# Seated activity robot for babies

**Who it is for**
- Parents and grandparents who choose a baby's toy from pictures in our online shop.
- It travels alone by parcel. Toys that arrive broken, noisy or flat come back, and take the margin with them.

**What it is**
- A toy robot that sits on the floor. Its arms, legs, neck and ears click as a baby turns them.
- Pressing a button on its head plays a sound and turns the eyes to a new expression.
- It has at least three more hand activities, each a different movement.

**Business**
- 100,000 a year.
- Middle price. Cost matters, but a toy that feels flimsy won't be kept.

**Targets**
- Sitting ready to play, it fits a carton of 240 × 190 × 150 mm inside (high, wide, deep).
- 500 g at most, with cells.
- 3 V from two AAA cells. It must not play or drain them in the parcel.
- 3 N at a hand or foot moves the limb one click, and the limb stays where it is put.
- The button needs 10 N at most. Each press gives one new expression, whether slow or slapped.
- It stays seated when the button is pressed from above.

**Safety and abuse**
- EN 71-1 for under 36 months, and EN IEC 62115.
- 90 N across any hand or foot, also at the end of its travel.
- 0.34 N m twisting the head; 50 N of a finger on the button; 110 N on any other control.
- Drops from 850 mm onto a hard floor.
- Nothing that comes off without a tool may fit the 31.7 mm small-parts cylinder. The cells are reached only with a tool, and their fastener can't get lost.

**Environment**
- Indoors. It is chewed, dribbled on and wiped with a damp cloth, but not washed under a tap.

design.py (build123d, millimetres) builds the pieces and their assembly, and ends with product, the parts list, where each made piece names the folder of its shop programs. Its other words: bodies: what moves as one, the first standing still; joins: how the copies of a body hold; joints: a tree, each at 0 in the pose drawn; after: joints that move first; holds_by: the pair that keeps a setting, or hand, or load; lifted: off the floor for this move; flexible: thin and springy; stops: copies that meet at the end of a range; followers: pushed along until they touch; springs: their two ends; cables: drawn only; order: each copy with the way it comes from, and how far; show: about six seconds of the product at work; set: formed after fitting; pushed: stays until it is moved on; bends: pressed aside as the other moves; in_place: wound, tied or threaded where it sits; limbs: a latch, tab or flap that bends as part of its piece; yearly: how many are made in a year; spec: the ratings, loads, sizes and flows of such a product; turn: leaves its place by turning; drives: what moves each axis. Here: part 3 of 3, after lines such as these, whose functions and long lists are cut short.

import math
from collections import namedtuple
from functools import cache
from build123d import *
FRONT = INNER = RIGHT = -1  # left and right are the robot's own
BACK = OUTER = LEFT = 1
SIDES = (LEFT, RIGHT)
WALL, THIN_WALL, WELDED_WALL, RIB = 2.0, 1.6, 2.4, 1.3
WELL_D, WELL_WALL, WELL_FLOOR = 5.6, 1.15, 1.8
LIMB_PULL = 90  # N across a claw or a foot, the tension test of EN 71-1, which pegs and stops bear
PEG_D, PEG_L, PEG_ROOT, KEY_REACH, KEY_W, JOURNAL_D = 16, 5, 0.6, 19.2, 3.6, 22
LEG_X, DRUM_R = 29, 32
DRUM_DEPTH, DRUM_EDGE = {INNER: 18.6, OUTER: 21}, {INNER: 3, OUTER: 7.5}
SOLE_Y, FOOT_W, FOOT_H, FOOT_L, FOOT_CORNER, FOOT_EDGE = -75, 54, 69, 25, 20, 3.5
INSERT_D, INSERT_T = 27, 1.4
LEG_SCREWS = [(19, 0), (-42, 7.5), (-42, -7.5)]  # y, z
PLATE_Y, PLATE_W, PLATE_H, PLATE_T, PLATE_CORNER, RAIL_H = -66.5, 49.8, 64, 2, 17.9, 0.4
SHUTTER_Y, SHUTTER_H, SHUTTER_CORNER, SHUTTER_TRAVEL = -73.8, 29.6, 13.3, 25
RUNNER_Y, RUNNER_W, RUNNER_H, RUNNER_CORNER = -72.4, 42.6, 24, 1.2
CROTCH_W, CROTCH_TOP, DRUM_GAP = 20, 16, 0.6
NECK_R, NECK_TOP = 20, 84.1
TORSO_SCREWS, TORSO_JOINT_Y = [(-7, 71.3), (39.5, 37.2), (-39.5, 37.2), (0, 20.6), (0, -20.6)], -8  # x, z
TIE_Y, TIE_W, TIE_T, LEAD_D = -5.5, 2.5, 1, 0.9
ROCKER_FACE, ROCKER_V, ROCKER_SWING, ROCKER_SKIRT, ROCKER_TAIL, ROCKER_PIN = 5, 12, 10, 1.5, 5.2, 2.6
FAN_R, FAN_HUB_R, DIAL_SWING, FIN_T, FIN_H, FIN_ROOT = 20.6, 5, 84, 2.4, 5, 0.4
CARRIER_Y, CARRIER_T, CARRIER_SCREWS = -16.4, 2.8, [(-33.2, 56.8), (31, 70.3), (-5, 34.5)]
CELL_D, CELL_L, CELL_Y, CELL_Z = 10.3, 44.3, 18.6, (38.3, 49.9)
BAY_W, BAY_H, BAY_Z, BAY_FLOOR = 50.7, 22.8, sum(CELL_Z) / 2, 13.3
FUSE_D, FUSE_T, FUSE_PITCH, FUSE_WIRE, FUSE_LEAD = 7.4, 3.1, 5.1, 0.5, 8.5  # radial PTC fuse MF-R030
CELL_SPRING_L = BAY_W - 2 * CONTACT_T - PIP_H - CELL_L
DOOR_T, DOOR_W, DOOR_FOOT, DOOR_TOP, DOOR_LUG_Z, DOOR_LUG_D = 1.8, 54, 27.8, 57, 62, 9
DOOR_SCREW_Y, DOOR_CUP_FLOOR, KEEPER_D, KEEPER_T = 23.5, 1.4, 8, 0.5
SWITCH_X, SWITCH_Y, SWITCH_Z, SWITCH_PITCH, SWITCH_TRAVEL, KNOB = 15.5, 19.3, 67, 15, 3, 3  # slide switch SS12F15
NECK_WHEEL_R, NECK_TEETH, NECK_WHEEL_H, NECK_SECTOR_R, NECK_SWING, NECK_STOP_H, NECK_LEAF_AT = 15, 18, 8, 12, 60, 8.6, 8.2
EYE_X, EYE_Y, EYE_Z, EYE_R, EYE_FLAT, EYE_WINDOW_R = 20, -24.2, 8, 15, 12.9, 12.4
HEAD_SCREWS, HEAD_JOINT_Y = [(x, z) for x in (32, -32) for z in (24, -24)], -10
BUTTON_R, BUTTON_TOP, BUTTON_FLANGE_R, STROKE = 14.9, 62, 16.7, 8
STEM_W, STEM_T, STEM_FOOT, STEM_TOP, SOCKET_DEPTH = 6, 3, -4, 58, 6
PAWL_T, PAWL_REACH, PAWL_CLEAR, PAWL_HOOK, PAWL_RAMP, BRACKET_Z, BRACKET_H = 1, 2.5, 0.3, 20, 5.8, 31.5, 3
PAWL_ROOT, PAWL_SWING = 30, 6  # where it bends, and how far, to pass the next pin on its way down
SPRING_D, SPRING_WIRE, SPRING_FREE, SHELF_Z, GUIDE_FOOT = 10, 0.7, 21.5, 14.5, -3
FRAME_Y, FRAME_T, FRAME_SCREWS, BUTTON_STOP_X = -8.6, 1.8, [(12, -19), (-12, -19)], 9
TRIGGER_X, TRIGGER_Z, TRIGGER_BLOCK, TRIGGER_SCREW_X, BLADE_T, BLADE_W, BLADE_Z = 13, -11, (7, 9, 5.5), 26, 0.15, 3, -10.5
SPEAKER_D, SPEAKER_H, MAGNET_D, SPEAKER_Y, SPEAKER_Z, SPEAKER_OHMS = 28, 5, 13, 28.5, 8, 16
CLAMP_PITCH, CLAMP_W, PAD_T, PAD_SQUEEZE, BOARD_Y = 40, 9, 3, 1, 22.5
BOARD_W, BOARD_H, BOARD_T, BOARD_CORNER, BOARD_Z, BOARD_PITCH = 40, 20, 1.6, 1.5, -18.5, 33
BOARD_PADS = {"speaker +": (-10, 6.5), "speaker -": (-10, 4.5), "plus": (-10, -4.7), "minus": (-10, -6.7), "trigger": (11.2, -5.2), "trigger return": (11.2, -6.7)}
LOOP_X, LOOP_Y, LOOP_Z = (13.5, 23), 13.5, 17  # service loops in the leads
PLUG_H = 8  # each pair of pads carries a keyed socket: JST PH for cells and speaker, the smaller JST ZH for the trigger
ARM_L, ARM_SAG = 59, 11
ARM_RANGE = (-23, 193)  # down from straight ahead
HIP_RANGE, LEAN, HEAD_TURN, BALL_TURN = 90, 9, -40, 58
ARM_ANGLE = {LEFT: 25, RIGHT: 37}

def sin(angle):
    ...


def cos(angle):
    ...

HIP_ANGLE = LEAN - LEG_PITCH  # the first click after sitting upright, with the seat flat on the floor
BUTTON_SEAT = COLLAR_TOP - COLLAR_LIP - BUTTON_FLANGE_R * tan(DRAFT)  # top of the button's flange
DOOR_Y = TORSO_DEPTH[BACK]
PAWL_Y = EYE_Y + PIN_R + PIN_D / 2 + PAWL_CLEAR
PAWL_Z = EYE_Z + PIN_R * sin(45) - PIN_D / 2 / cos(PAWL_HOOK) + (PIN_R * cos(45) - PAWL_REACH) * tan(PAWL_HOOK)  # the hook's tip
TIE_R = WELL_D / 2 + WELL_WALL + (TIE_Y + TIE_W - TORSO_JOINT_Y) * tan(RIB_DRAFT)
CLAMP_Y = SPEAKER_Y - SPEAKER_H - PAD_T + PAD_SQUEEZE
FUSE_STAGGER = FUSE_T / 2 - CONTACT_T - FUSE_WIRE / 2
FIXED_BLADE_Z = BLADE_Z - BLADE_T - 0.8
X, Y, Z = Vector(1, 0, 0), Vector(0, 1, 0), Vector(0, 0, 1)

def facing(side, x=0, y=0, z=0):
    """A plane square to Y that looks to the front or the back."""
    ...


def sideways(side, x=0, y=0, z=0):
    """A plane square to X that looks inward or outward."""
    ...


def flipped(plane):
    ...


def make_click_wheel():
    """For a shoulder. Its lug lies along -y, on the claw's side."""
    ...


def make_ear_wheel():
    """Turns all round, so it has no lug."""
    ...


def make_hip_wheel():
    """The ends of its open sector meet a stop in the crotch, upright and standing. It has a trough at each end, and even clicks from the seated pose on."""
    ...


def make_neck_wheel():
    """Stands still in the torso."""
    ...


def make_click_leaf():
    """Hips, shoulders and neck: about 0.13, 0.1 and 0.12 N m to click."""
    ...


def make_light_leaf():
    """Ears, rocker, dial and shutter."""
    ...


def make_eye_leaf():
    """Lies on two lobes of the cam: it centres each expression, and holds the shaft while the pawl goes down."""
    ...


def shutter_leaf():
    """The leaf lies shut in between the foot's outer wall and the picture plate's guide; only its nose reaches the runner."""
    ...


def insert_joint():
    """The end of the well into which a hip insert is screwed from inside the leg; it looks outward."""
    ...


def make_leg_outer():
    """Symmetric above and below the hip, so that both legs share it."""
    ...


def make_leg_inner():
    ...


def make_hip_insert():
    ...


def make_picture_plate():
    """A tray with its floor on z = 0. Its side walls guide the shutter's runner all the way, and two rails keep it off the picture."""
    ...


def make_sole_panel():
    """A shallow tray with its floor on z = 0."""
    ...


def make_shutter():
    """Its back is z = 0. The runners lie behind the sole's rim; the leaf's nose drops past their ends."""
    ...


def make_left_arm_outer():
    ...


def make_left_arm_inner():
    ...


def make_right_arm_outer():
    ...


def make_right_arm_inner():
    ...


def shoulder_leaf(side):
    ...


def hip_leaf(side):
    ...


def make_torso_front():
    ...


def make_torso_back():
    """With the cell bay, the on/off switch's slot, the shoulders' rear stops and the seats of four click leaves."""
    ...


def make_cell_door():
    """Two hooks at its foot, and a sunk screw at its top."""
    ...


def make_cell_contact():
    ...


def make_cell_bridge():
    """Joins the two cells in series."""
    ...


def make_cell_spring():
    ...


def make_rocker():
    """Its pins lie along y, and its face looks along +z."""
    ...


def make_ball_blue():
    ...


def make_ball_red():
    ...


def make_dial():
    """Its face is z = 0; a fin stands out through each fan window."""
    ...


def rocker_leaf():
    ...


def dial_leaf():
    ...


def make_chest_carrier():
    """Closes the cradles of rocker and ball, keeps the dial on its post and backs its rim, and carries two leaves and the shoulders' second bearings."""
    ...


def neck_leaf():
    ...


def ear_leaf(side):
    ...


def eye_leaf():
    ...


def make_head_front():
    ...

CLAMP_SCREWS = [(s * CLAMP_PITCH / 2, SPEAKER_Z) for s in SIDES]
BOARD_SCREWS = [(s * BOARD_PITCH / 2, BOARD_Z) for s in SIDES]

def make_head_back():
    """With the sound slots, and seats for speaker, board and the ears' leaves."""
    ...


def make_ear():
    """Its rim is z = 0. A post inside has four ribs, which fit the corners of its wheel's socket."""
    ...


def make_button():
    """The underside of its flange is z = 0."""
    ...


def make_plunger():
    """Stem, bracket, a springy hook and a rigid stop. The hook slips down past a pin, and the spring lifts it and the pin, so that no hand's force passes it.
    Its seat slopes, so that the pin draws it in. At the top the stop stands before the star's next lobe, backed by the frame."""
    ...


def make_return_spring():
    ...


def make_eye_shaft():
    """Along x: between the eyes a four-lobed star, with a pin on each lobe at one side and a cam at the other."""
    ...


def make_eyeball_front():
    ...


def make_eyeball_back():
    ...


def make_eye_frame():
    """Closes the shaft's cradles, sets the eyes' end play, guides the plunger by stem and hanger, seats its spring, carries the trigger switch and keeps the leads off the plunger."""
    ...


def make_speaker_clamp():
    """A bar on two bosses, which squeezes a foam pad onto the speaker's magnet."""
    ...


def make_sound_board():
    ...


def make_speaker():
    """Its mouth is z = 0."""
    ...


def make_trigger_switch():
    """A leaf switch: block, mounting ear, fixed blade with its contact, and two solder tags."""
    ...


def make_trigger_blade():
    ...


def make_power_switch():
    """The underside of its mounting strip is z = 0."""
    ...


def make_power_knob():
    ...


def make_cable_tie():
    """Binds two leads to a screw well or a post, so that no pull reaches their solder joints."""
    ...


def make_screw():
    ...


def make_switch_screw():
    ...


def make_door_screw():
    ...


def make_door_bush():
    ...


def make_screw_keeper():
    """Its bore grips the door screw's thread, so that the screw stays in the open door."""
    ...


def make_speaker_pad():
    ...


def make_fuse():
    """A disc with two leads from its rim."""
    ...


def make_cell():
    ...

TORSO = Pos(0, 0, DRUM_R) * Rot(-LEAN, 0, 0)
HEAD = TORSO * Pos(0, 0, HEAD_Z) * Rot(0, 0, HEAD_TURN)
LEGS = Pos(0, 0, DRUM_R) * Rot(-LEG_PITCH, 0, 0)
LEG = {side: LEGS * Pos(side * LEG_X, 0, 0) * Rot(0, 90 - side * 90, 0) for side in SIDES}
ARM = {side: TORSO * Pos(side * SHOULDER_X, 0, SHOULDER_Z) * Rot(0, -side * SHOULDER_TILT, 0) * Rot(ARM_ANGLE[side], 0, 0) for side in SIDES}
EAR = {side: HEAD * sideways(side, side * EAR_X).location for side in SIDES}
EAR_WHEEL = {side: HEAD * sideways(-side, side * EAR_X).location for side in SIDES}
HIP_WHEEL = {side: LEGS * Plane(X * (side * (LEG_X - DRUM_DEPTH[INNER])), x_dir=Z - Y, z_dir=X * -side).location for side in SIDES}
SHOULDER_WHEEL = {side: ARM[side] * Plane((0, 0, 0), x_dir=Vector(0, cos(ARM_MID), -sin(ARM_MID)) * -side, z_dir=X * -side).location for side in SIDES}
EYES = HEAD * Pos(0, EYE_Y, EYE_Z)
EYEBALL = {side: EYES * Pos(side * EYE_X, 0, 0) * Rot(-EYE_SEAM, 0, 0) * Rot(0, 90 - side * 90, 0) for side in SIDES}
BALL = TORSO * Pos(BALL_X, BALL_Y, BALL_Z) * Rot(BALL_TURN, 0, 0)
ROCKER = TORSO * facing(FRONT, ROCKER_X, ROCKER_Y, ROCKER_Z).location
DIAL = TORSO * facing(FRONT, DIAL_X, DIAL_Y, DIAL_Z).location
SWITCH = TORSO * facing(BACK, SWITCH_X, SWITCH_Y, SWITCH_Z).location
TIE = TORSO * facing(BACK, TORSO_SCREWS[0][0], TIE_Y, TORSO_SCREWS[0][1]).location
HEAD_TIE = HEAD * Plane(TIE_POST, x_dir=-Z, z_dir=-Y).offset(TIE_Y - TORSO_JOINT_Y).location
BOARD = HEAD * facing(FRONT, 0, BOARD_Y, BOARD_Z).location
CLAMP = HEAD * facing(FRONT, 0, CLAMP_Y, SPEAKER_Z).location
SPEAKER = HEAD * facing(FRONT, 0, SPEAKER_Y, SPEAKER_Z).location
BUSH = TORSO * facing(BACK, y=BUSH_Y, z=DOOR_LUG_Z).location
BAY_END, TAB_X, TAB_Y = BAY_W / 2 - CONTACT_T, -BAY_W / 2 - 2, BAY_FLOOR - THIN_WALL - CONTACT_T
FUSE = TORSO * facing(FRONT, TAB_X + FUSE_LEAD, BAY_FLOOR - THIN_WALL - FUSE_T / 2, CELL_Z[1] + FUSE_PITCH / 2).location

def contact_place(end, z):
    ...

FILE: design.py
SCREWS = {
    "left leg": [LEG[LEFT] * sideways(INNER, -WELL_FLOOR, y, z).location for y, z in LEG_SCREWS],
    "right leg": [LEG[RIGHT] * sideways(INNER, -WELL_FLOOR, y, z).location for y, z in LEG_SCREWS],
    "left insert": [LEG[LEFT] * flipped(insert_joint()).location],
    "right insert": [LEG[RIGHT] * flipped(insert_joint()).location],
    **{f"{name} {joint}": [wheels[side] * Pos(0, 0, PEG_L + WELL_FLOOR)] for name, side in (("left", LEFT), ("right", RIGHT))
       for joint, wheels in (("hip", HIP_WHEEL), ("shoulder", SHOULDER_WHEEL), ("ear", EAR_WHEEL))},
    "carrier": [TORSO * facing(BACK, x, CARRIER_Y + WELL_FLOOR, z).location for x, z in CARRIER_SCREWS],
    "torso": [TORSO * facing(BACK, x, TORSO_JOINT_Y + WELL_FLOOR, z).location for x, z in TORSO_SCREWS],
    "trigger": [HEAD * facing(BACK, TRIGGER_SCREW_X, FRAME_Y + FRAME_T + WELL_FLOOR, TRIGGER_Z).location],
    "frame": [HEAD * facing(BACK, x, FRAME_Y + FRAME_T, z).location for x, z in FRAME_SCREWS],
    "clamp": [HEAD * facing(FRONT, x, CLAMP_Y - WELL_FLOOR, z).location for x, z in CLAMP_SCREWS],
    "board": [HEAD * facing(FRONT, x, BOARD_Y - BOARD_T, z).location for x, z in BOARD_SCREWS],
    "head": [HEAD * facing(BACK, x, HEAD_JOINT_Y + WELL_FLOOR, z).location for x, z in HEAD_SCREWS],
}

if __name__ == "__main__":
    click_wheel, hip_wheel, click_leaf, light_leaf, screw = make_click_wheel(), make_hip_wheel(), make_click_leaf(), make_light_leaf(), make_screw()
    leg_outer, leg_inner, hip_insert, ear = make_leg_outer(), make_leg_inner(), make_hip_insert(), make_ear()
    eyeball_front, eyeball_back, cell, cell_contact, cell_spring = make_eyeball_front(), make_eyeball_back(), make_cell(), make_cell_contact(), make_cell_spring()
    ear_wheel, switch_screw, cable_tie = make_ear_wheel(), make_switch_screw(), make_cable_tie()
    assembly = Compound(children=[
        TORSO * make_torso_front(),  # Torso front-1
        TORSO * make_torso_back(),  # Torso back-1
        TORSO * make_chest_carrier(),  # Chest carrier-1
        ROCKER * Rot(0, ROCKER_SWING, 0) * make_rocker(),  # Rocker-1
        BALL * make_ball_blue(),  # Blue ball half-1
        BALL * make_ball_red(),  # Red ball half-1
        DIAL * Rot(0, 0, 90 + DIAL_SWING / 2) * make_dial(),  # Dial-1
        TORSO * Pos(0, 0, NECK_TOP) * make_neck_wheel(),  # Neck wheel-1
        TORSO * make_cell_door(),  # Cell door-1
        TORSO * facing(BACK, y=DOOR_SCREW_Y, z=DOOR_LUG_Z).location * make_door_screw(),  # Door screw-1
        BUSH * make_door_bush(),  # Door bush-1
        BUSH * make_screw_keeper(),  # Screw keeper-1
        *[contact_place(RIGHT, z) * cell_contact for z in CELL_Z],  # Cell contact
        contact_place(LEFT, BAY_Z) * make_cell_bridge(),  # Cell bridge-1
        FUSE * make_fuse(),  # Fuse-1
        *[TORSO * sideways(way, -way * BAY_END, CELL_Y, z).location * cell_spring for way, z in zip(SIDES, CELL_Z)],  # Cell spring
        *[TORSO * sideways(way, way * (CELL_SPRING_L - BAY_END), CELL_Y, z).location * cell for way, z in zip(SIDES, CELL_Z)],  # Cell
        SWITCH * make_power_switch(),  # Power switch-1
        SWITCH * Pos(SWITCH_TRAVEL / 2, 0, 0) * make_power_knob(),  # Power knob-1
        *[SWITCH * Pos(side * SWITCH_PITCH / 2, 0, 0) * Rot(180, 0, 0) * switch_screw for side in SIDES],  # Switch screw
        *[place * cable_tie for place in (TIE, HEAD_TIE)],  # Cable tie
        *[LEG[side] * leg_outer for side in SIDES],  # Leg outer
        *[LEG[side] * leg_inner for side in SIDES],  # Leg inner
        *[LEG[side] * sideways(OUTER, DRUM_DEPTH[OUTER] - INSERT_T).location * hip_insert for side in SIDES],  # Hip insert
        LEG[LEFT] * facing(FRONT, y=PLATE_Y).location * make_picture_plate(),  # Picture plate-1
        LEG[LEFT] * facing(FRONT, y=PLATE_Y - RAIL_H - 0.2, z=SHUTTER_TRAVEL / 2).location * make_shutter(),  # Shutter-1
        LEGS * facing(FRONT, -LEG_X, PLATE_Y).location * make_sole_panel(),  # Sole panel-1
        *[HIP_WHEEL[side] * hip_wheel for side in SIDES],  # Hip wheel
        ARM[LEFT] * make_left_arm_outer(),  # Left arm outer-1
        ARM[LEFT] * make_left_arm_inner(),  # Left arm inner-1
        ARM[RIGHT] * make_right_arm_outer(),  # Right arm outer-1
        ARM[RIGHT] * make_right_arm_inner(),  # Right arm inner-1
        *[SHOULDER_WHEEL[side] * click_wheel for side in SIDES],  # Click wheel
        *[EAR_WHEEL[side] * ear_wheel for side in SIDES],  # Ear wheel
        *[TORSO * place(side).location * click_leaf for place in (hip_leaf, shoulder_leaf) for side in SIDES],  # Click leaf
        HEAD * neck_leaf().location * click_leaf,  # Click leaf-5
        *[HEAD * ear_leaf(side).location * light_leaf for side in SIDES],  # Light leaf
        TORSO * rocker_leaf().location * light_leaf,  # Light leaf-3
        TORSO * dial_leaf().location * light_leaf,  # Light leaf-4
        LEG[LEFT] * shutter_leaf().location * light_leaf,  # Light leaf-5
        HEAD * make_head_front(),  # Head front-1
        HEAD * make_head_back(),  # Head back-1
        *[EAR[side] * ear for side in SIDES],  # Ear
        HEAD * Pos(0, 0, BUTTON_SEAT - THIN_WALL) * make_button(),  # Button-1
        HEAD * make_plunger(),  # Plunger-1
        HEAD * Pos(0, 0, SHELF_Z) * make_return_spring(),  # Return spring-1
        EYES * make_eye_shaft(),  # Eye shaft-1
        *[EYEBALL[side] * eyeball_front for side in SIDES],  # Eyeball front
        *[EYEBALL[side] * eyeball_back for side in SIDES],  # Eyeball back
        HEAD * eye_leaf().location * make_eye_leaf(),  # Eye leaf-1
        HEAD * make_eye_frame(),  # Eye frame-1
        HEAD * make_trigger_switch(),  # Trigger switch-1
        HEAD * make_trigger_blade(),  # Trigger blade-1
        SPEAKER * make_speaker(),  # Speaker-1
        CLAMP * make_speaker_clamp(),  # Speaker clamp-1
        CLAMP * make_speaker_pad(),  # Speaker pad-1
        BOARD * make_sound_board(),  # Sound board-1
        *[place * screw for places in SCREWS.values() for place in places],  # Screw
    ])


# ---------------------------------------------------------------- the product

def at(frame, *point):
    return list((frame * Pos(*point)).position)


def way(frame, direction):
    return list(Vector(at(frame, *direction)) - frame.position)


def screws(*groups):
    names = [group for group, places in SCREWS.items() for _ in places]
    return [f"Screw-{k + 1}" for k, group in enumerate(names) if group in groups]


def put(copies, frame=None, direction=Z, travel=30):
    step = {"put": [copies] if isinstance(copies, str) else copies}
    return step if frame is None else {**step, "from": way(frame, direction), "travel": travel}


def moulded(folder, finish, material="ABS", **more):
    return {"folder": folder, "material": material, "finish": finish + " plastic", **more}


def lead(finish, *points):
    return {"d": LEAD_D, "finish": finish + " plastic", "through": [[body, at(frame, *point), way(frame, heading)] for body, frame, point, heading in points]}


def plug(name, into):
    """A lead's way into its socket on the board, or out of it."""
    x, z = BOARD_PADS[name]
    ends = [("head", HEAD, (x, BOARD_Y - BOARD_T - up, BOARD_Z + z), Y if into else -Y) for up in (0, PLUG_H)]
    return ends[::-1] if into else ends


def tied(body, tie, k):
    """A lead's way through a cable tie."""
    return [(body, tie, (TIE_R + LEAD_D / 2, k * LEAD_D / 2, z), Z) for z in (0, TIE_W)]


def through_tie(k):
    """A trigger lead's way from the switch through the tie on the eye frame."""
    return [(body, frame, point, -heading) for body, frame, point, heading in tied("head", HEAD_TIE, k)[::-1]]


def service_loop(side, k):
    """A lead's spare length: it lets the back of the head stand 60 off while the plugs go in, and is then laid up one side, outside the frame's shield."""
    rise, fall = LOOP_X[::-side]
    y = LOOP_Y + k * LEAD_D
    return [("head", HEAD, (side * x, y, z), heading) for x, z, heading in
            ((rise, LOOP_Z - 9, Z), (rise, LOOP_Z, Z), (sum(LOOP_X) / 2, LOOP_Z + (LOOP_X[1] - LOOP_X[0]) / 2, -X), (fall, LOOP_Z, -Z), (fall, -6, -Z))]


def pin_at(k):
    return SWITCH_X + k * SWITCH_TRAVEL, SWITCH_Y - 8, SWITCH_Z


def tag_at(side):
    return side * 3, SPEAKER_Y - 3.2, SPEAKER_Z - 10


TRIGGER_TAG_X = TRIGGER_X + TRIGGER_BLOCK[0] + 1.5
RED, GREEN, ORANGE, BLUE, WHITE, ACETAL = "#b41e2d", "#92bc48", "#d65f3a", "#66ace4", "#eeeeea", "acetal (POM)"
NAMES = {LEFT: "left", RIGHT: "right"}
NUMBER = {LEFT: 1, RIGHT: 2}
LEAF_SEATS = {"Torso back-1": [f"Click leaf-{n}" for n in (1, 2, 3, 4)], "Head front-1": ["Click leaf-5", "Eye leaf-1"], "Head back-1": ["Light leaf-1", "Light leaf-2"],
              "Chest carrier-1": ["Light leaf-3", "Light leaf-4"], "Leg outer-1": ["Light leaf-5"]}
POWER_SWITCH, TRIGGER_SWITCH = "slide switch SS12F15 50 V 0.5 A", "leaf switch 12 V 0.5 A, normally open"


def leg_steps(side):
    n, leg, name = NUMBER[side], LEG[side], NAMES[side]
    sole = [put("Light leaf-5", leg, -X), put("@shutter", leg, -X, 60)] if side == LEFT else [put("Sole panel-1", leg, -X, 60)]
    return {"group": f"{name} leg", "steps": [
        put(f"Leg outer-{n}"), put(f"Hip insert-{n}", leg, X), put(screws(f"{name} insert"), leg, -X), *sole, put(f"Leg inner-{n}", leg, -X, 40), put(screws(f"{name} leg"), leg, -X, 40),
        put(f"Hip wheel-{n}", leg, -X), put(screws(f"{name} hip"), leg, -X)]}


def arm_steps(side):
    arm, name = ARM[side], NAMES[side]
    return {"group": f"{name} arm", "steps": [
        put(f"{name.title()} arm outer-1"), put(f"{name.title()} arm inner-1", arm, X * -side),
        put(f"Click wheel-{NUMBER[side]}", arm, X * -side), put(screws(f"{name} shoulder"), arm, X * -side)]}


def ear_steps(side):
    return {"group": f"{NAMES[side]} ear", "steps": [
        put(f"Ear-{NUMBER[side]}"), put(f"Ear wheel-{NUMBER[side]}", HEAD, X * -side), put(screws(f"{NAMES[side]} ear"), HEAD, X * -side)]}


product = {
    "name": "Seated baby activity robot",
    "yearly": 100000,
    "pieces": {
        "Torso front": moulded("torso_front", GREEN),
        "Torso back": moulded("torso_back", GREEN),
        "Chest carrier": moulded("chest_carrier", WHITE),
        "Rocker": moulded("rocker", ORANGE),
        "Blue ball half": moulded("ball_blue", BLUE),
        "Red ball half": moulded("ball_red", RED),
        "Dial": moulded("dial", WHITE),
        "Neck wheel": moulded("neck_wheel", WHITE, ACETAL),
        "Cell door": moulded("cell_door", GREEN),
        "Cell contact": {"folder": "cell_contact", "material": "steel DC01", "finish": "nickel", "set": True},
        "Cell bridge": {"folder": "cell_bridge", "material": "steel DC01", "finish": "nickel", "set": True},
        "Cell spring": {"folder": "cell_spring", "material": "spring steel", "finish": "nickel"},
        "Leg outer": moulded("leg_outer", BLUE),
        "Leg inner": moulded("leg_inner", BLUE),
        "Hip insert": moulded("hip_insert", GREEN),
        "Picture plate": moulded("picture_plate", "#e2bc40"),
        "Shutter": moulded("shutter", RED),
        "Sole panel": moulded("sole_panel", "#a83446", "PC"),
        "Hip wheel": moulded("hip_wheel", WHITE, ACETAL),
        "Left arm outer": moulded("left_arm_outer", ORANGE),
        "Left arm inner": moulded("left_arm_inner", ORANGE),
        "Right arm outer": moulded("right_arm_outer", ORANGE),
        "Right arm inner": moulded("right_arm_inner", ORANGE),
        "Click wheel": moulded("click_wheel", WHITE, ACETAL),
        "Ear wheel": moulded("ear_wheel", WHITE, ACETAL),
        "Click leaf": moulded("click_leaf", WHITE, ACETAL, flexible=True),
        "Light leaf": moulded("light_leaf", WHITE, ACETAL, flexible=True),
        "Head front": moulded("head_front", RED),
        "Head back": moulded("head_back", RED),
        "Ear": moulded("ear", ORANGE),
        "Button": moulded("button", GREEN),
        "Plunger": moulded("plunger", WHITE, ACETAL),
        "Return spring": {"folder": "return_spring", "material": "spring steel", "finish": "zinc steel"},
        "Eye shaft": moulded("eye_shaft", WHITE, ACETAL),
        "Eyeball front": moulded("eyeball_front", WHITE),
        "Eyeball back": moulded("eyeball_back", WHITE),
        "Eye leaf": moulded("eye_leaf", WHITE, ACETAL, flexible=True),
        "Eye frame": moulded("eye_frame", WHITE),
        "Speaker clamp": moulded("speaker_clamp", WHITE),
        "Sound board": {"folder": "sound_board", "material": "FR4", "finish": "green"},
        "Speaker": {"bought": f"speaker {SPEAKER_D} mm {SPEAKER_OHMS} ohm 0.5 W", "finish": "zinc steel", "grams": 6},
        "Trigger switch": {"bought": TRIGGER_SWITCH, "finish": "black plastic", "grams": 0.7},
        "Trigger blade": {"bought": TRIGGER_SWITCH, "finish": "brass", "material": "phosphor bronze", "grams": 0.06, "flexible": True},
        "Power switch": {"bought": POWER_SWITCH, "finish": "zinc steel", "grams": 0.9},
        "Power knob": {"bought": POWER_SWITCH, "finish": "black plastic", "grams": 0.1},
        "Cable tie": {"bought": "cable tie 2.5 x 100", "finish": "white plastic", "material": "PA6", "grams": 0.15, "flexible": True},
        "Cell": {"bought": "CELL AAA"},
        "Screw": {"bought": "TAPPING 2.6x8"},
        "Switch screw": {"bought": "TAPPING 2x5"},
        "Door screw": {"bought": "ISO7045 M3x6"},
        "Door bush": {"bought": "INSERT M3x4"},
        "Screw keeper": {"bought": "retaining washer for M3, 8 x 0.5", "finish": "white plastic", "material": "PA6", "grams": 0.03},
        "Fuse": {"bought": "PTC resettable fuse MF-R030 0.3 A 60 V", "finish": "yellow plastic", "grams": 0.3},
        "Speaker pad": {"bought": "self-adhesive foam pad 9 x 3", "finish": "black rubber", "material": "foam", "grams": 0.02},
    },

    "bodies": {
        "torso": ["Torso front-1", "Torso back-1"],
        "left leg": ["Leg outer-1", "Leg inner-1", "Hip insert-1", "Hip wheel-1", "Picture plate-1", "Light leaf-5", *screws("left leg", "left hip", "left insert")],
        "right leg": ["Leg outer-2", "Leg inner-2", "Hip insert-2", "Hip wheel-2", "Sole panel-1", *screws("right leg", "right hip", "right insert")],
        "left arm": ["Left arm outer-1", "Left arm inner-1", "Click wheel-1", *screws("left shoulder")],
        "right arm": ["Right arm outer-1", "Right arm inner-1", "Click wheel-2", *screws("right shoulder")],
        "head": ["Head front-1", "Head back-1", "Click leaf-5", "Light leaf-1", "Light leaf-2", "Eye leaf-1", "Eye frame-1", "Return spring-1", "Trigger switch-1", "Trigger blade-1",
                 "Speaker-1", "Speaker clamp-1", "Speaker pad-1", "Sound board-1", "Cable tie-2", *screws("trigger", "frame", "clamp", "board", "head")],
        "left ear": ["Ear-1", "Ear wheel-1", *screws("left ear")],
        "right ear": ["Ear-2", "Ear wheel-2", *screws("right ear")],
        "button": ["Button-1", "Plunger-1"],
        "eyes": ["Eye shaft-1", "Eyeball front-1", "Eyeball front-2", "Eyeball back-1", "Eyeball back-2"],
        "rocker": ["Rocker-1"],
        "ball": ["Blue ball half-1", "Red ball half-1"],
        "dial": ["Dial-1"],
        "shutter": ["Shutter-1"],
        "power knob": ["Power knob-1"],
    },
    "joins": [
        ["Left arm outer-1", "Left arm inner-1", "weld"], ["Right arm outer-1", "Right arm inner-1", "weld"], ["Blue ball half-1", "Red ball half-1", "weld"],
        *[[f"Eyeball front-{n}", f"Eyeball back-{n}", "weld"] for n in (1, 2)],
        *[[leaf, seat, "clamp"] for seat, leaves in LEAF_SEATS.items() for leaf in leaves],  # its forks grip, so that it stays in whichever way up its shell is carried
        ["Plunger-1", "Button-1", "press"],  # the tapered socket holds only for assembly; in use the spring keeps the stem in it
        ["Door bush-1", "Torso back-1", "press"],  # melted in, so that the plastic fills its knurl
        *[[contact, "Torso back-1", "stake"] for contact in ("Cell contact-1", "Cell contact-2", "Cell bridge-1")],  # a tab is bent over behind the bay's floor
        ["Fuse-1", "Cell contact-2", "solder"], ["Speaker pad-1", "Speaker clamp-1", "glue"],
        ["Cell spring-1", "Cell contact-1", "solder"], ["Cell spring-2", "Cell bridge-1", "solder"], ["Cable tie-1", "Torso back-1", "tie"], ["Cable tie-2", "Eye frame-1", "tie"],
    ],
    "joints": [
        *[{"name": f"{NAMES[side]} hip", "type": "hinge", "on": "torso", "moves": f"{NAMES[side]} leg", "at": at(TORSO, side * CROTCH_W / 2, 0, 0), "axis": [1, 0, 0],
           "range": [-HIP_ANGLE, HIP_RANGE - HIP_ANGLE], "lifted": True, "holds_by": [f"Click leaf-{NUMBER[side]}", f"Hip wheel-{NUMBER[side]}"]} for side in SIDES],
        {"name": "neck", "type": "hinge", "on": "torso", "moves": "head", "at": at(TORSO, 0, 0, NECK_TOP), "axis": way(TORSO, Z),
         "range": [-NECK_SWING - HEAD_TURN, NECK_SWING - HEAD_TURN], "holds_by": ["Click leaf-5", "Neck wheel-1"]},
        # The shoulders need the head straight only near the ends of their range, where a turned head is in the claw's way
        *[{"name": f"{NAMES[side]} shoulder", "type": "hinge", "on": "torso", "moves": f"{NAMES[side]} arm", "at": at(ARM[side], 0, 0, 0), "axis": way(ARM[side], X),
           "range": [end - ARM_ANGLE[side] for end in ARM_RANGE], "after": {"neck": -HEAD_TURN}, "holds_by": [f"Click leaf-{NUMBER[side] + 2}", f"Click wheel-{NUMBER[side]}"]} for side in SIDES],
        *[{"name": f"{NAMES[side]} ear", "type": "hinge", "on": "head", "moves": f"{NAMES[side]} ear", "at": at(EAR[side], 0, 0, 0), "axis": way(HEAD, X),
           "holds_by": [f"Light leaf-{NUMBER[side]}", f"Ear wheel-{NUMBER[side]}"]} for side in SIDES],
        {"name": "button", "type": "slide", "on": "head", "moves": "button", "at": at(HEAD, 0, 0, SHELF_Z), "axis": way(HEAD, -Z), "range": [0, STROKE]},
        {"name": "eyes", "type": "hinge", "on": "head", "moves": "eyes", "at": at(EYES, 0, 0, 0), "axis": way(HEAD, X), "holds_by": ["Eye leaf-1", "Eye shaft-1"]},
        {"name": "rocker", "type": "hinge", "on": "torso", "moves": "rocker", "at": at(ROCKER, 0, 0, 0), "axis": way(TORSO, -Z), "range": [0, 2 * ROCKER_SWING], "holds_by": ["Light leaf-3", "Rocker-1"]},
        {"name": "ball", "type": "hinge", "on": "torso", "moves": "ball", "at": at(BALL, 0, 0, 0), "axis": [1, 0, 0], "holds_by": "hand"},
        {"name": "dial", "type": "hinge", "on": "torso", "moves": "dial", "at": at(DIAL, 0, 0, 0), "axis": way(TORSO, Y), "range": [0, DIAL_SWING], "holds_by": ["Light leaf-4", "Dial-1"]},
        {"name": "shutter", "type": "slide", "on": "left leg", "moves": "shutter", "at": at(LEG[LEFT], 0, RUNNER_Y, SHUTTER_TRAVEL / 2), "axis": way(LEGS, -Z),
         "range": [0, SHUTTER_TRAVEL], "holds_by": ["Light leaf-5", "Shutter-1"]},
        {"name": "power", "type": "slide", "on": "torso", "moves": "power knob", "at": at(SWITCH, 0, 0, 0), "axis": [-1, 0, 0], "range": [0, SWITCH_TRAVEL], "holds_by": ["Power switch-1", "Power knob-1"]},
    ],
    "drives": [],  # every axis is moved by the child's hand
    "stops": [
        *[{"joint": f"{NAMES[side]} hip", "at": end - HIP_ANGLE, "between": [f"Hip wheel-{NUMBER[side]}", "Torso front-1"]} for side in SIDES for end in (0, HIP_RANGE)],
        *[{"joint": f"{NAMES[side]} shoulder", "at": end - ARM_ANGLE[side], "between": [f"Click wheel-{NUMBER[side]}", shell]}
          for side in SIDES for end, shell in zip(ARM_RANGE, ("Torso front-1", "Torso back-1"))],
        *[{"joint": "neck", "at": side * NECK_SWING - HEAD_TURN, "between": ["Head back-1", "Neck wheel-1"]} for side in SIDES],
        *[{"joint": "button", "at": end, "between": ["Button-1", "Head front-1"]} for end in (0, STROKE)],
        *[{"joint": "rocker", "at": end, "between": ["Rocker-1", "Chest carrier-1"]} for end in (0, 2 * ROCKER_SWING)],
        *[{"joint": "dial", "at": end, "between": ["Dial-1", "Torso front-1"]} for end in (0, DIAL_SWING)],
        *[{"joint": "shutter", "at": end, "between": ["Shutter-1", "Leg outer-1"]} for end in (0, SHUTTER_TRAVEL)],
        *[{"joint": "power", "at": end, "between": ["Power knob-1", "Power switch-1"]} for end in (0, SWITCH_TRAVEL)],
    ],
    "limbs": [{"name": "pawl", "of": "Plunger-1", "box": [[-2 * STEM_T, EYE_Y + 1, PAWL_Z - PAWL_RAMP - 0.5], [0, PAWL_Y + 2.4, PAWL_ROOT]],
               "at": at(HEAD, -STEM_T, PAWL_Y + PAWL_T / 2, PAWL_ROOT), "axis": way(HEAD, X), "range": [0, PAWL_SWING + 1]}],
    # The rising pawl turns the eyes a quarter turn, and the plunger's stop lets them go no further
    "followers": [{"joint": "eyes", "between": ["Eye shaft-1", "pawl"], "pushed": True}],
    "bends": [
        ["Click leaf-1", "Hip wheel-1"], ["Click leaf-2", "Hip wheel-2"], ["Click leaf-3", "Click wheel-1"], ["Click leaf-4", "Click wheel-2"], ["Click leaf-5", "Neck wheel-1"],
        ["Light leaf-1", "Ear wheel-1"], ["Light leaf-2", "Ear wheel-2"], ["Light leaf-3", "Rocker-1"], ["Light leaf-4", "Dial-1"], ["Light leaf-5", "Shutter-1"],
        ["Eye leaf-1", "Eye shaft-1"], ["Trigger blade-1", "Plunger-1"],
    ],
    "springs": [{"copy": "Return spring-1", "from": ["head", at(HEAD, 0, 0, SHELF_Z)], "to": ["button", at(HEAD, 0, 0, BRACKET_Z)]}],
    # One rail: 3 V from two AAA cells, 0.2 A at most. Plus runs through the fuse and the slide switch, and both poles through the neck to the board.
    # The board's transistor drives the speaker; the leaf switch under the plunger pulls the chip's input low. There are no motors.
    "cables": [
        lead("red", ("torso", FUSE, (1 - FUSE_LEAD, FUSE_PITCH / 2, FUSE_STAGGER + FUSE_WIRE / 2), Z), ("torso", TORSO, (-18, 1, 56), X), ("torso", TORSO, (12, 1, 61), X), ("torso", TORSO, pin_at(1), Y)),
        lead("red", ("torso", TORSO, pin_at(0), -Y), ("torso", TORSO, (11, -4, 70), -X - 2 * Y), ("torso", TORSO, (2.5, -10.5, 71.8), -X), *tied("torso", TIE, -1),
             ("torso", TORSO, (0, 2, 77.5), Z), ("torso", TORSO, (2, 1, 90), Z), ("head", HEAD, (0, 2.5, -22), Z + Y / 4 - X / 2), ("head", HEAD, (-11.5, 6, -8), Z + Y / 3 - X / 3),
             *service_loop(RIGHT, -1), ("head", HEAD, (-15.5, 7.5, -21), X - Z / 2), *plug("plus", True)),
        lead("black", ("torso", TORSO, (TAB_X, TAB_Y, CELL_Z[0]), -Y), ("torso", TORSO, (-16, -4, 44), X + Z), ("torso", TORSO, (-2, -11, 64), Z), *tied("torso", TIE, 1),
             ("torso", TORSO, (-1.8, 4.5, 77.5), Z), ("torso", TORSO, (-1, 0, 90), Z), ("head", HEAD, (-3, 3, -22.5), Z + Y / 4 - X / 2), ("head", HEAD, (-13, 7.5, -8), Z + Y / 3 - X / 3),
             *service_loop(RIGHT, 1), ("head", HEAD, (-16, 8, -23.5), X - Z / 2), *plug("minus", True)),
        lead("white", *plug("speaker +", False), ("head", HEAD, (-7, 9, -7.5), X + Z), ("head", HEAD, (-3.5, 14, -2.5), Y), ("head", HEAD, tag_at(-1), Y)),
        lead("white", *plug("speaker -", False), ("head", HEAD, (-4.5, 8, -12.5), X + Z / 2), ("head", HEAD, (2.5, 15, -4), Y + Z / 2), ("head", HEAD, tag_at(1), Y)),
        lead("yellow", ("head", HEAD, (TRIGGER_TAG_X, 0, BLADE_Z), Z), *through_tie(1), *service_loop(LEFT, -1), ("head", HEAD, (12.5, 7.5, -18.5), -Z), *plug("trigger", True)),
        lead("yellow", ("head", HEAD, (TRIGGER_TAG_X + 1, 0, FIXED_BLADE_Z), X), ("head", HEAD, (TRIGGER_TAG_X + 5, 0.5, -7.5), Z), *through_tie(-1),
             *service_loop(LEFT, 1), ("head", HEAD, (14.5, 7.5, -20.5), -Z), *plug("trigger return", True)),
    ],
    "order": [
        {"group": "shutter", "steps": [put("Picture plate-1"), put("Shutter-1", LEGS, -Y)]},
        leg_steps(LEFT), leg_steps(RIGHT), arm_steps(LEFT), arm_steps(RIGHT), ear_steps(LEFT), ear_steps(RIGHT),
        {"group": "ball", "steps": [put("Blue ball half-1"), put("Red ball half-1", BALL, Y)]},
        {"group": "carrier", "steps": [put("Chest carrier-1"), put(["Light leaf-3", "Light leaf-4"], TORSO, -Y)]},
        {"group": "minus contact", "steps": [put("Cell contact-1"), put("Cell spring-1", TORSO, X)]},
        {"group": "bridge", "steps": [put("Cell bridge-1"), put("Cell spring-2", TORSO, -X)]},
        {"group": "back", "steps": [
            put("Torso back-1"), put("Door bush-1", TORSO, Y), put(["@minus contact"], TORSO, Y), put(["@bridge"], TORSO, Y), put("Cell contact-2", TORSO, Y), put("Fuse-1", TORSO, -Y),
            put(["Power switch-1", "Power knob-1"], TORSO, -Y), put(["Switch screw-1", "Switch screw-2"], TORSO, -Y), put([f"Click leaf-{n}" for n in (1, 2, 3, 4)], TORSO, -Y),
            {"put": ["Cable tie-1"], "in_place": "tied"}]},
        {"group": "eyes", "steps": [put("Eye shaft-1"), put(["Eyeball front-1", "Eyeball front-2"], EYEBALL[LEFT], -Y), put(["Eyeball back-1", "Eyeball back-2"], EYEBALL[LEFT], Y)]},
        {"group": "eye drive", "steps": [
            put("Eye frame-1"), put(["Trigger switch-1", "Trigger blade-1"], HEAD, Y), put(screws("trigger"), HEAD, Y),
            put("Return spring-1", HEAD, Z), put("Plunger-1", HEAD, Z, 45), put("Button-1", HEAD, Z), {"put": ["Cable tie-2"], "in_place": "tied"}]},
        {"group": "face", "steps": [
            put("Head front-1"), put(["Eye leaf-1", "Click leaf-5"], HEAD, Y, 40), put("@eyes", HEAD, Y, 50),
            {"put": ["@eye drive"], "path": [way(HEAD, -Z), way(HEAD, Y * 50)]}, put(screws("frame"), HEAD, Y), put("@left ear", HEAD, Y), put("@right ear", HEAD, Y)]},
        {"group": "clamp", "steps": [put("Speaker clamp-1"), put("Speaker pad-1", HEAD, Y)]},
        {"group": "back of head", "steps": [
            put("Head back-1"), put("Speaker-1", HEAD, -Y, 45), put("@clamp", HEAD, -Y, 45), put("Sound board-1", HEAD, -Y, 45), put(screws("clamp", "board"), HEAD, -Y, 45),
            put(["Light leaf-1", "Light leaf-2"], HEAD, -Y)]},
        put("Torso front-1"), put(["Rocker-1", "Dial-1"], TORSO, Y, 40), put("@ball", TORSO, Y, 45), put("@carrier", TORSO, Y, 40), put(screws("carrier"), TORSO, Y),
        *[{"put": [f"@{NAMES[side]} leg"], "path": [way(TORSO, Y * 18), way(TORSO, X * (side * 70))]} for side in SIDES],
        put("@left arm", TORSO, Y, 100), put("@right arm", TORSO, Y, 100), put("Neck wheel-1", TORSO, Y), put("@back", TORSO, Y, 50), put(screws("torso"), TORSO, Y, 60),
        # The supply's and the trigger's plugs go in while the back of the head stands off on their service loops
        put("@face", HEAD, -Y, 60), put("@back of head", HEAD, Y, 50), put(screws("head"), HEAD, Y, 55),
        # Each cell goes in minus end first, squeezing its spring
        put(["Cell-1", "Cell-2"], TORSO, Y), put("Screw keeper-1", TORSO, Y),
        {**put("Cell door-1", TORSO, Y * sin(45) + Z * cos(45)), "turn": {"at": at(TORSO, 0, DOOR_Y, DOOR_FOOT), "axis": [1, 0, 0], "angle": -25}},
        put("Door screw-1", TORSO, Y),
    ],
    "show": [
        {"move": {"button": 1.5}, "seconds": 0.1},
        {"move": {"pawl": PAWL_SWING}, "seconds": 0.1},
        {"move": {"button": STROKE, "neck": -HEAD_TURN}, "seconds": 0.8},
        {"move": {"pawl": 0}, "seconds": 0.2},
        {"move": {"button": 1.5}, "seconds": 1.6, "steady": True},
        {"move": {"button": 0}, "seconds": 0.8, "steady": True},
        {"move": {"left hip": HIP_RANGE / 2, "right hip": HIP_RANGE / 2, "left shoulder": -48, "right shoulder": 96, "left ear": 120, "right ear": -120,
                  "ball": 360, "shutter": SHUTTER_TRAVEL, "dial": DIAL_SWING, "rocker": 2 * ROCKER_SWING}, "seconds": 1.2},
        {"move": {"left hip": 0, "right hip": 0, "left shoulder": 0, "right shoulder": 0, "neck": 0}, "seconds": 1},
    ],
    "spec": {
        "grams": 450,
        "volts": 3,
        # Toy-safety abuse loads: the pull across a claw or a foot at its stop, 0.34 N m on the head, and 50 N of a finger on the button
        "loads": [*({"joint": f"{NAMES[side]} {joint}", "newton_metres": round(LIMB_PULL * lever / 1000, 1)}
                    for side in SIDES for joint, lever in (("shoulder", ARM_L), ("hip", -SOLE_Y - FOOT_L / 2))),
                  {"joint": "neck", "newton_metres": 0.34}, {"joint": "button", "newtons": 50}],
    },
}
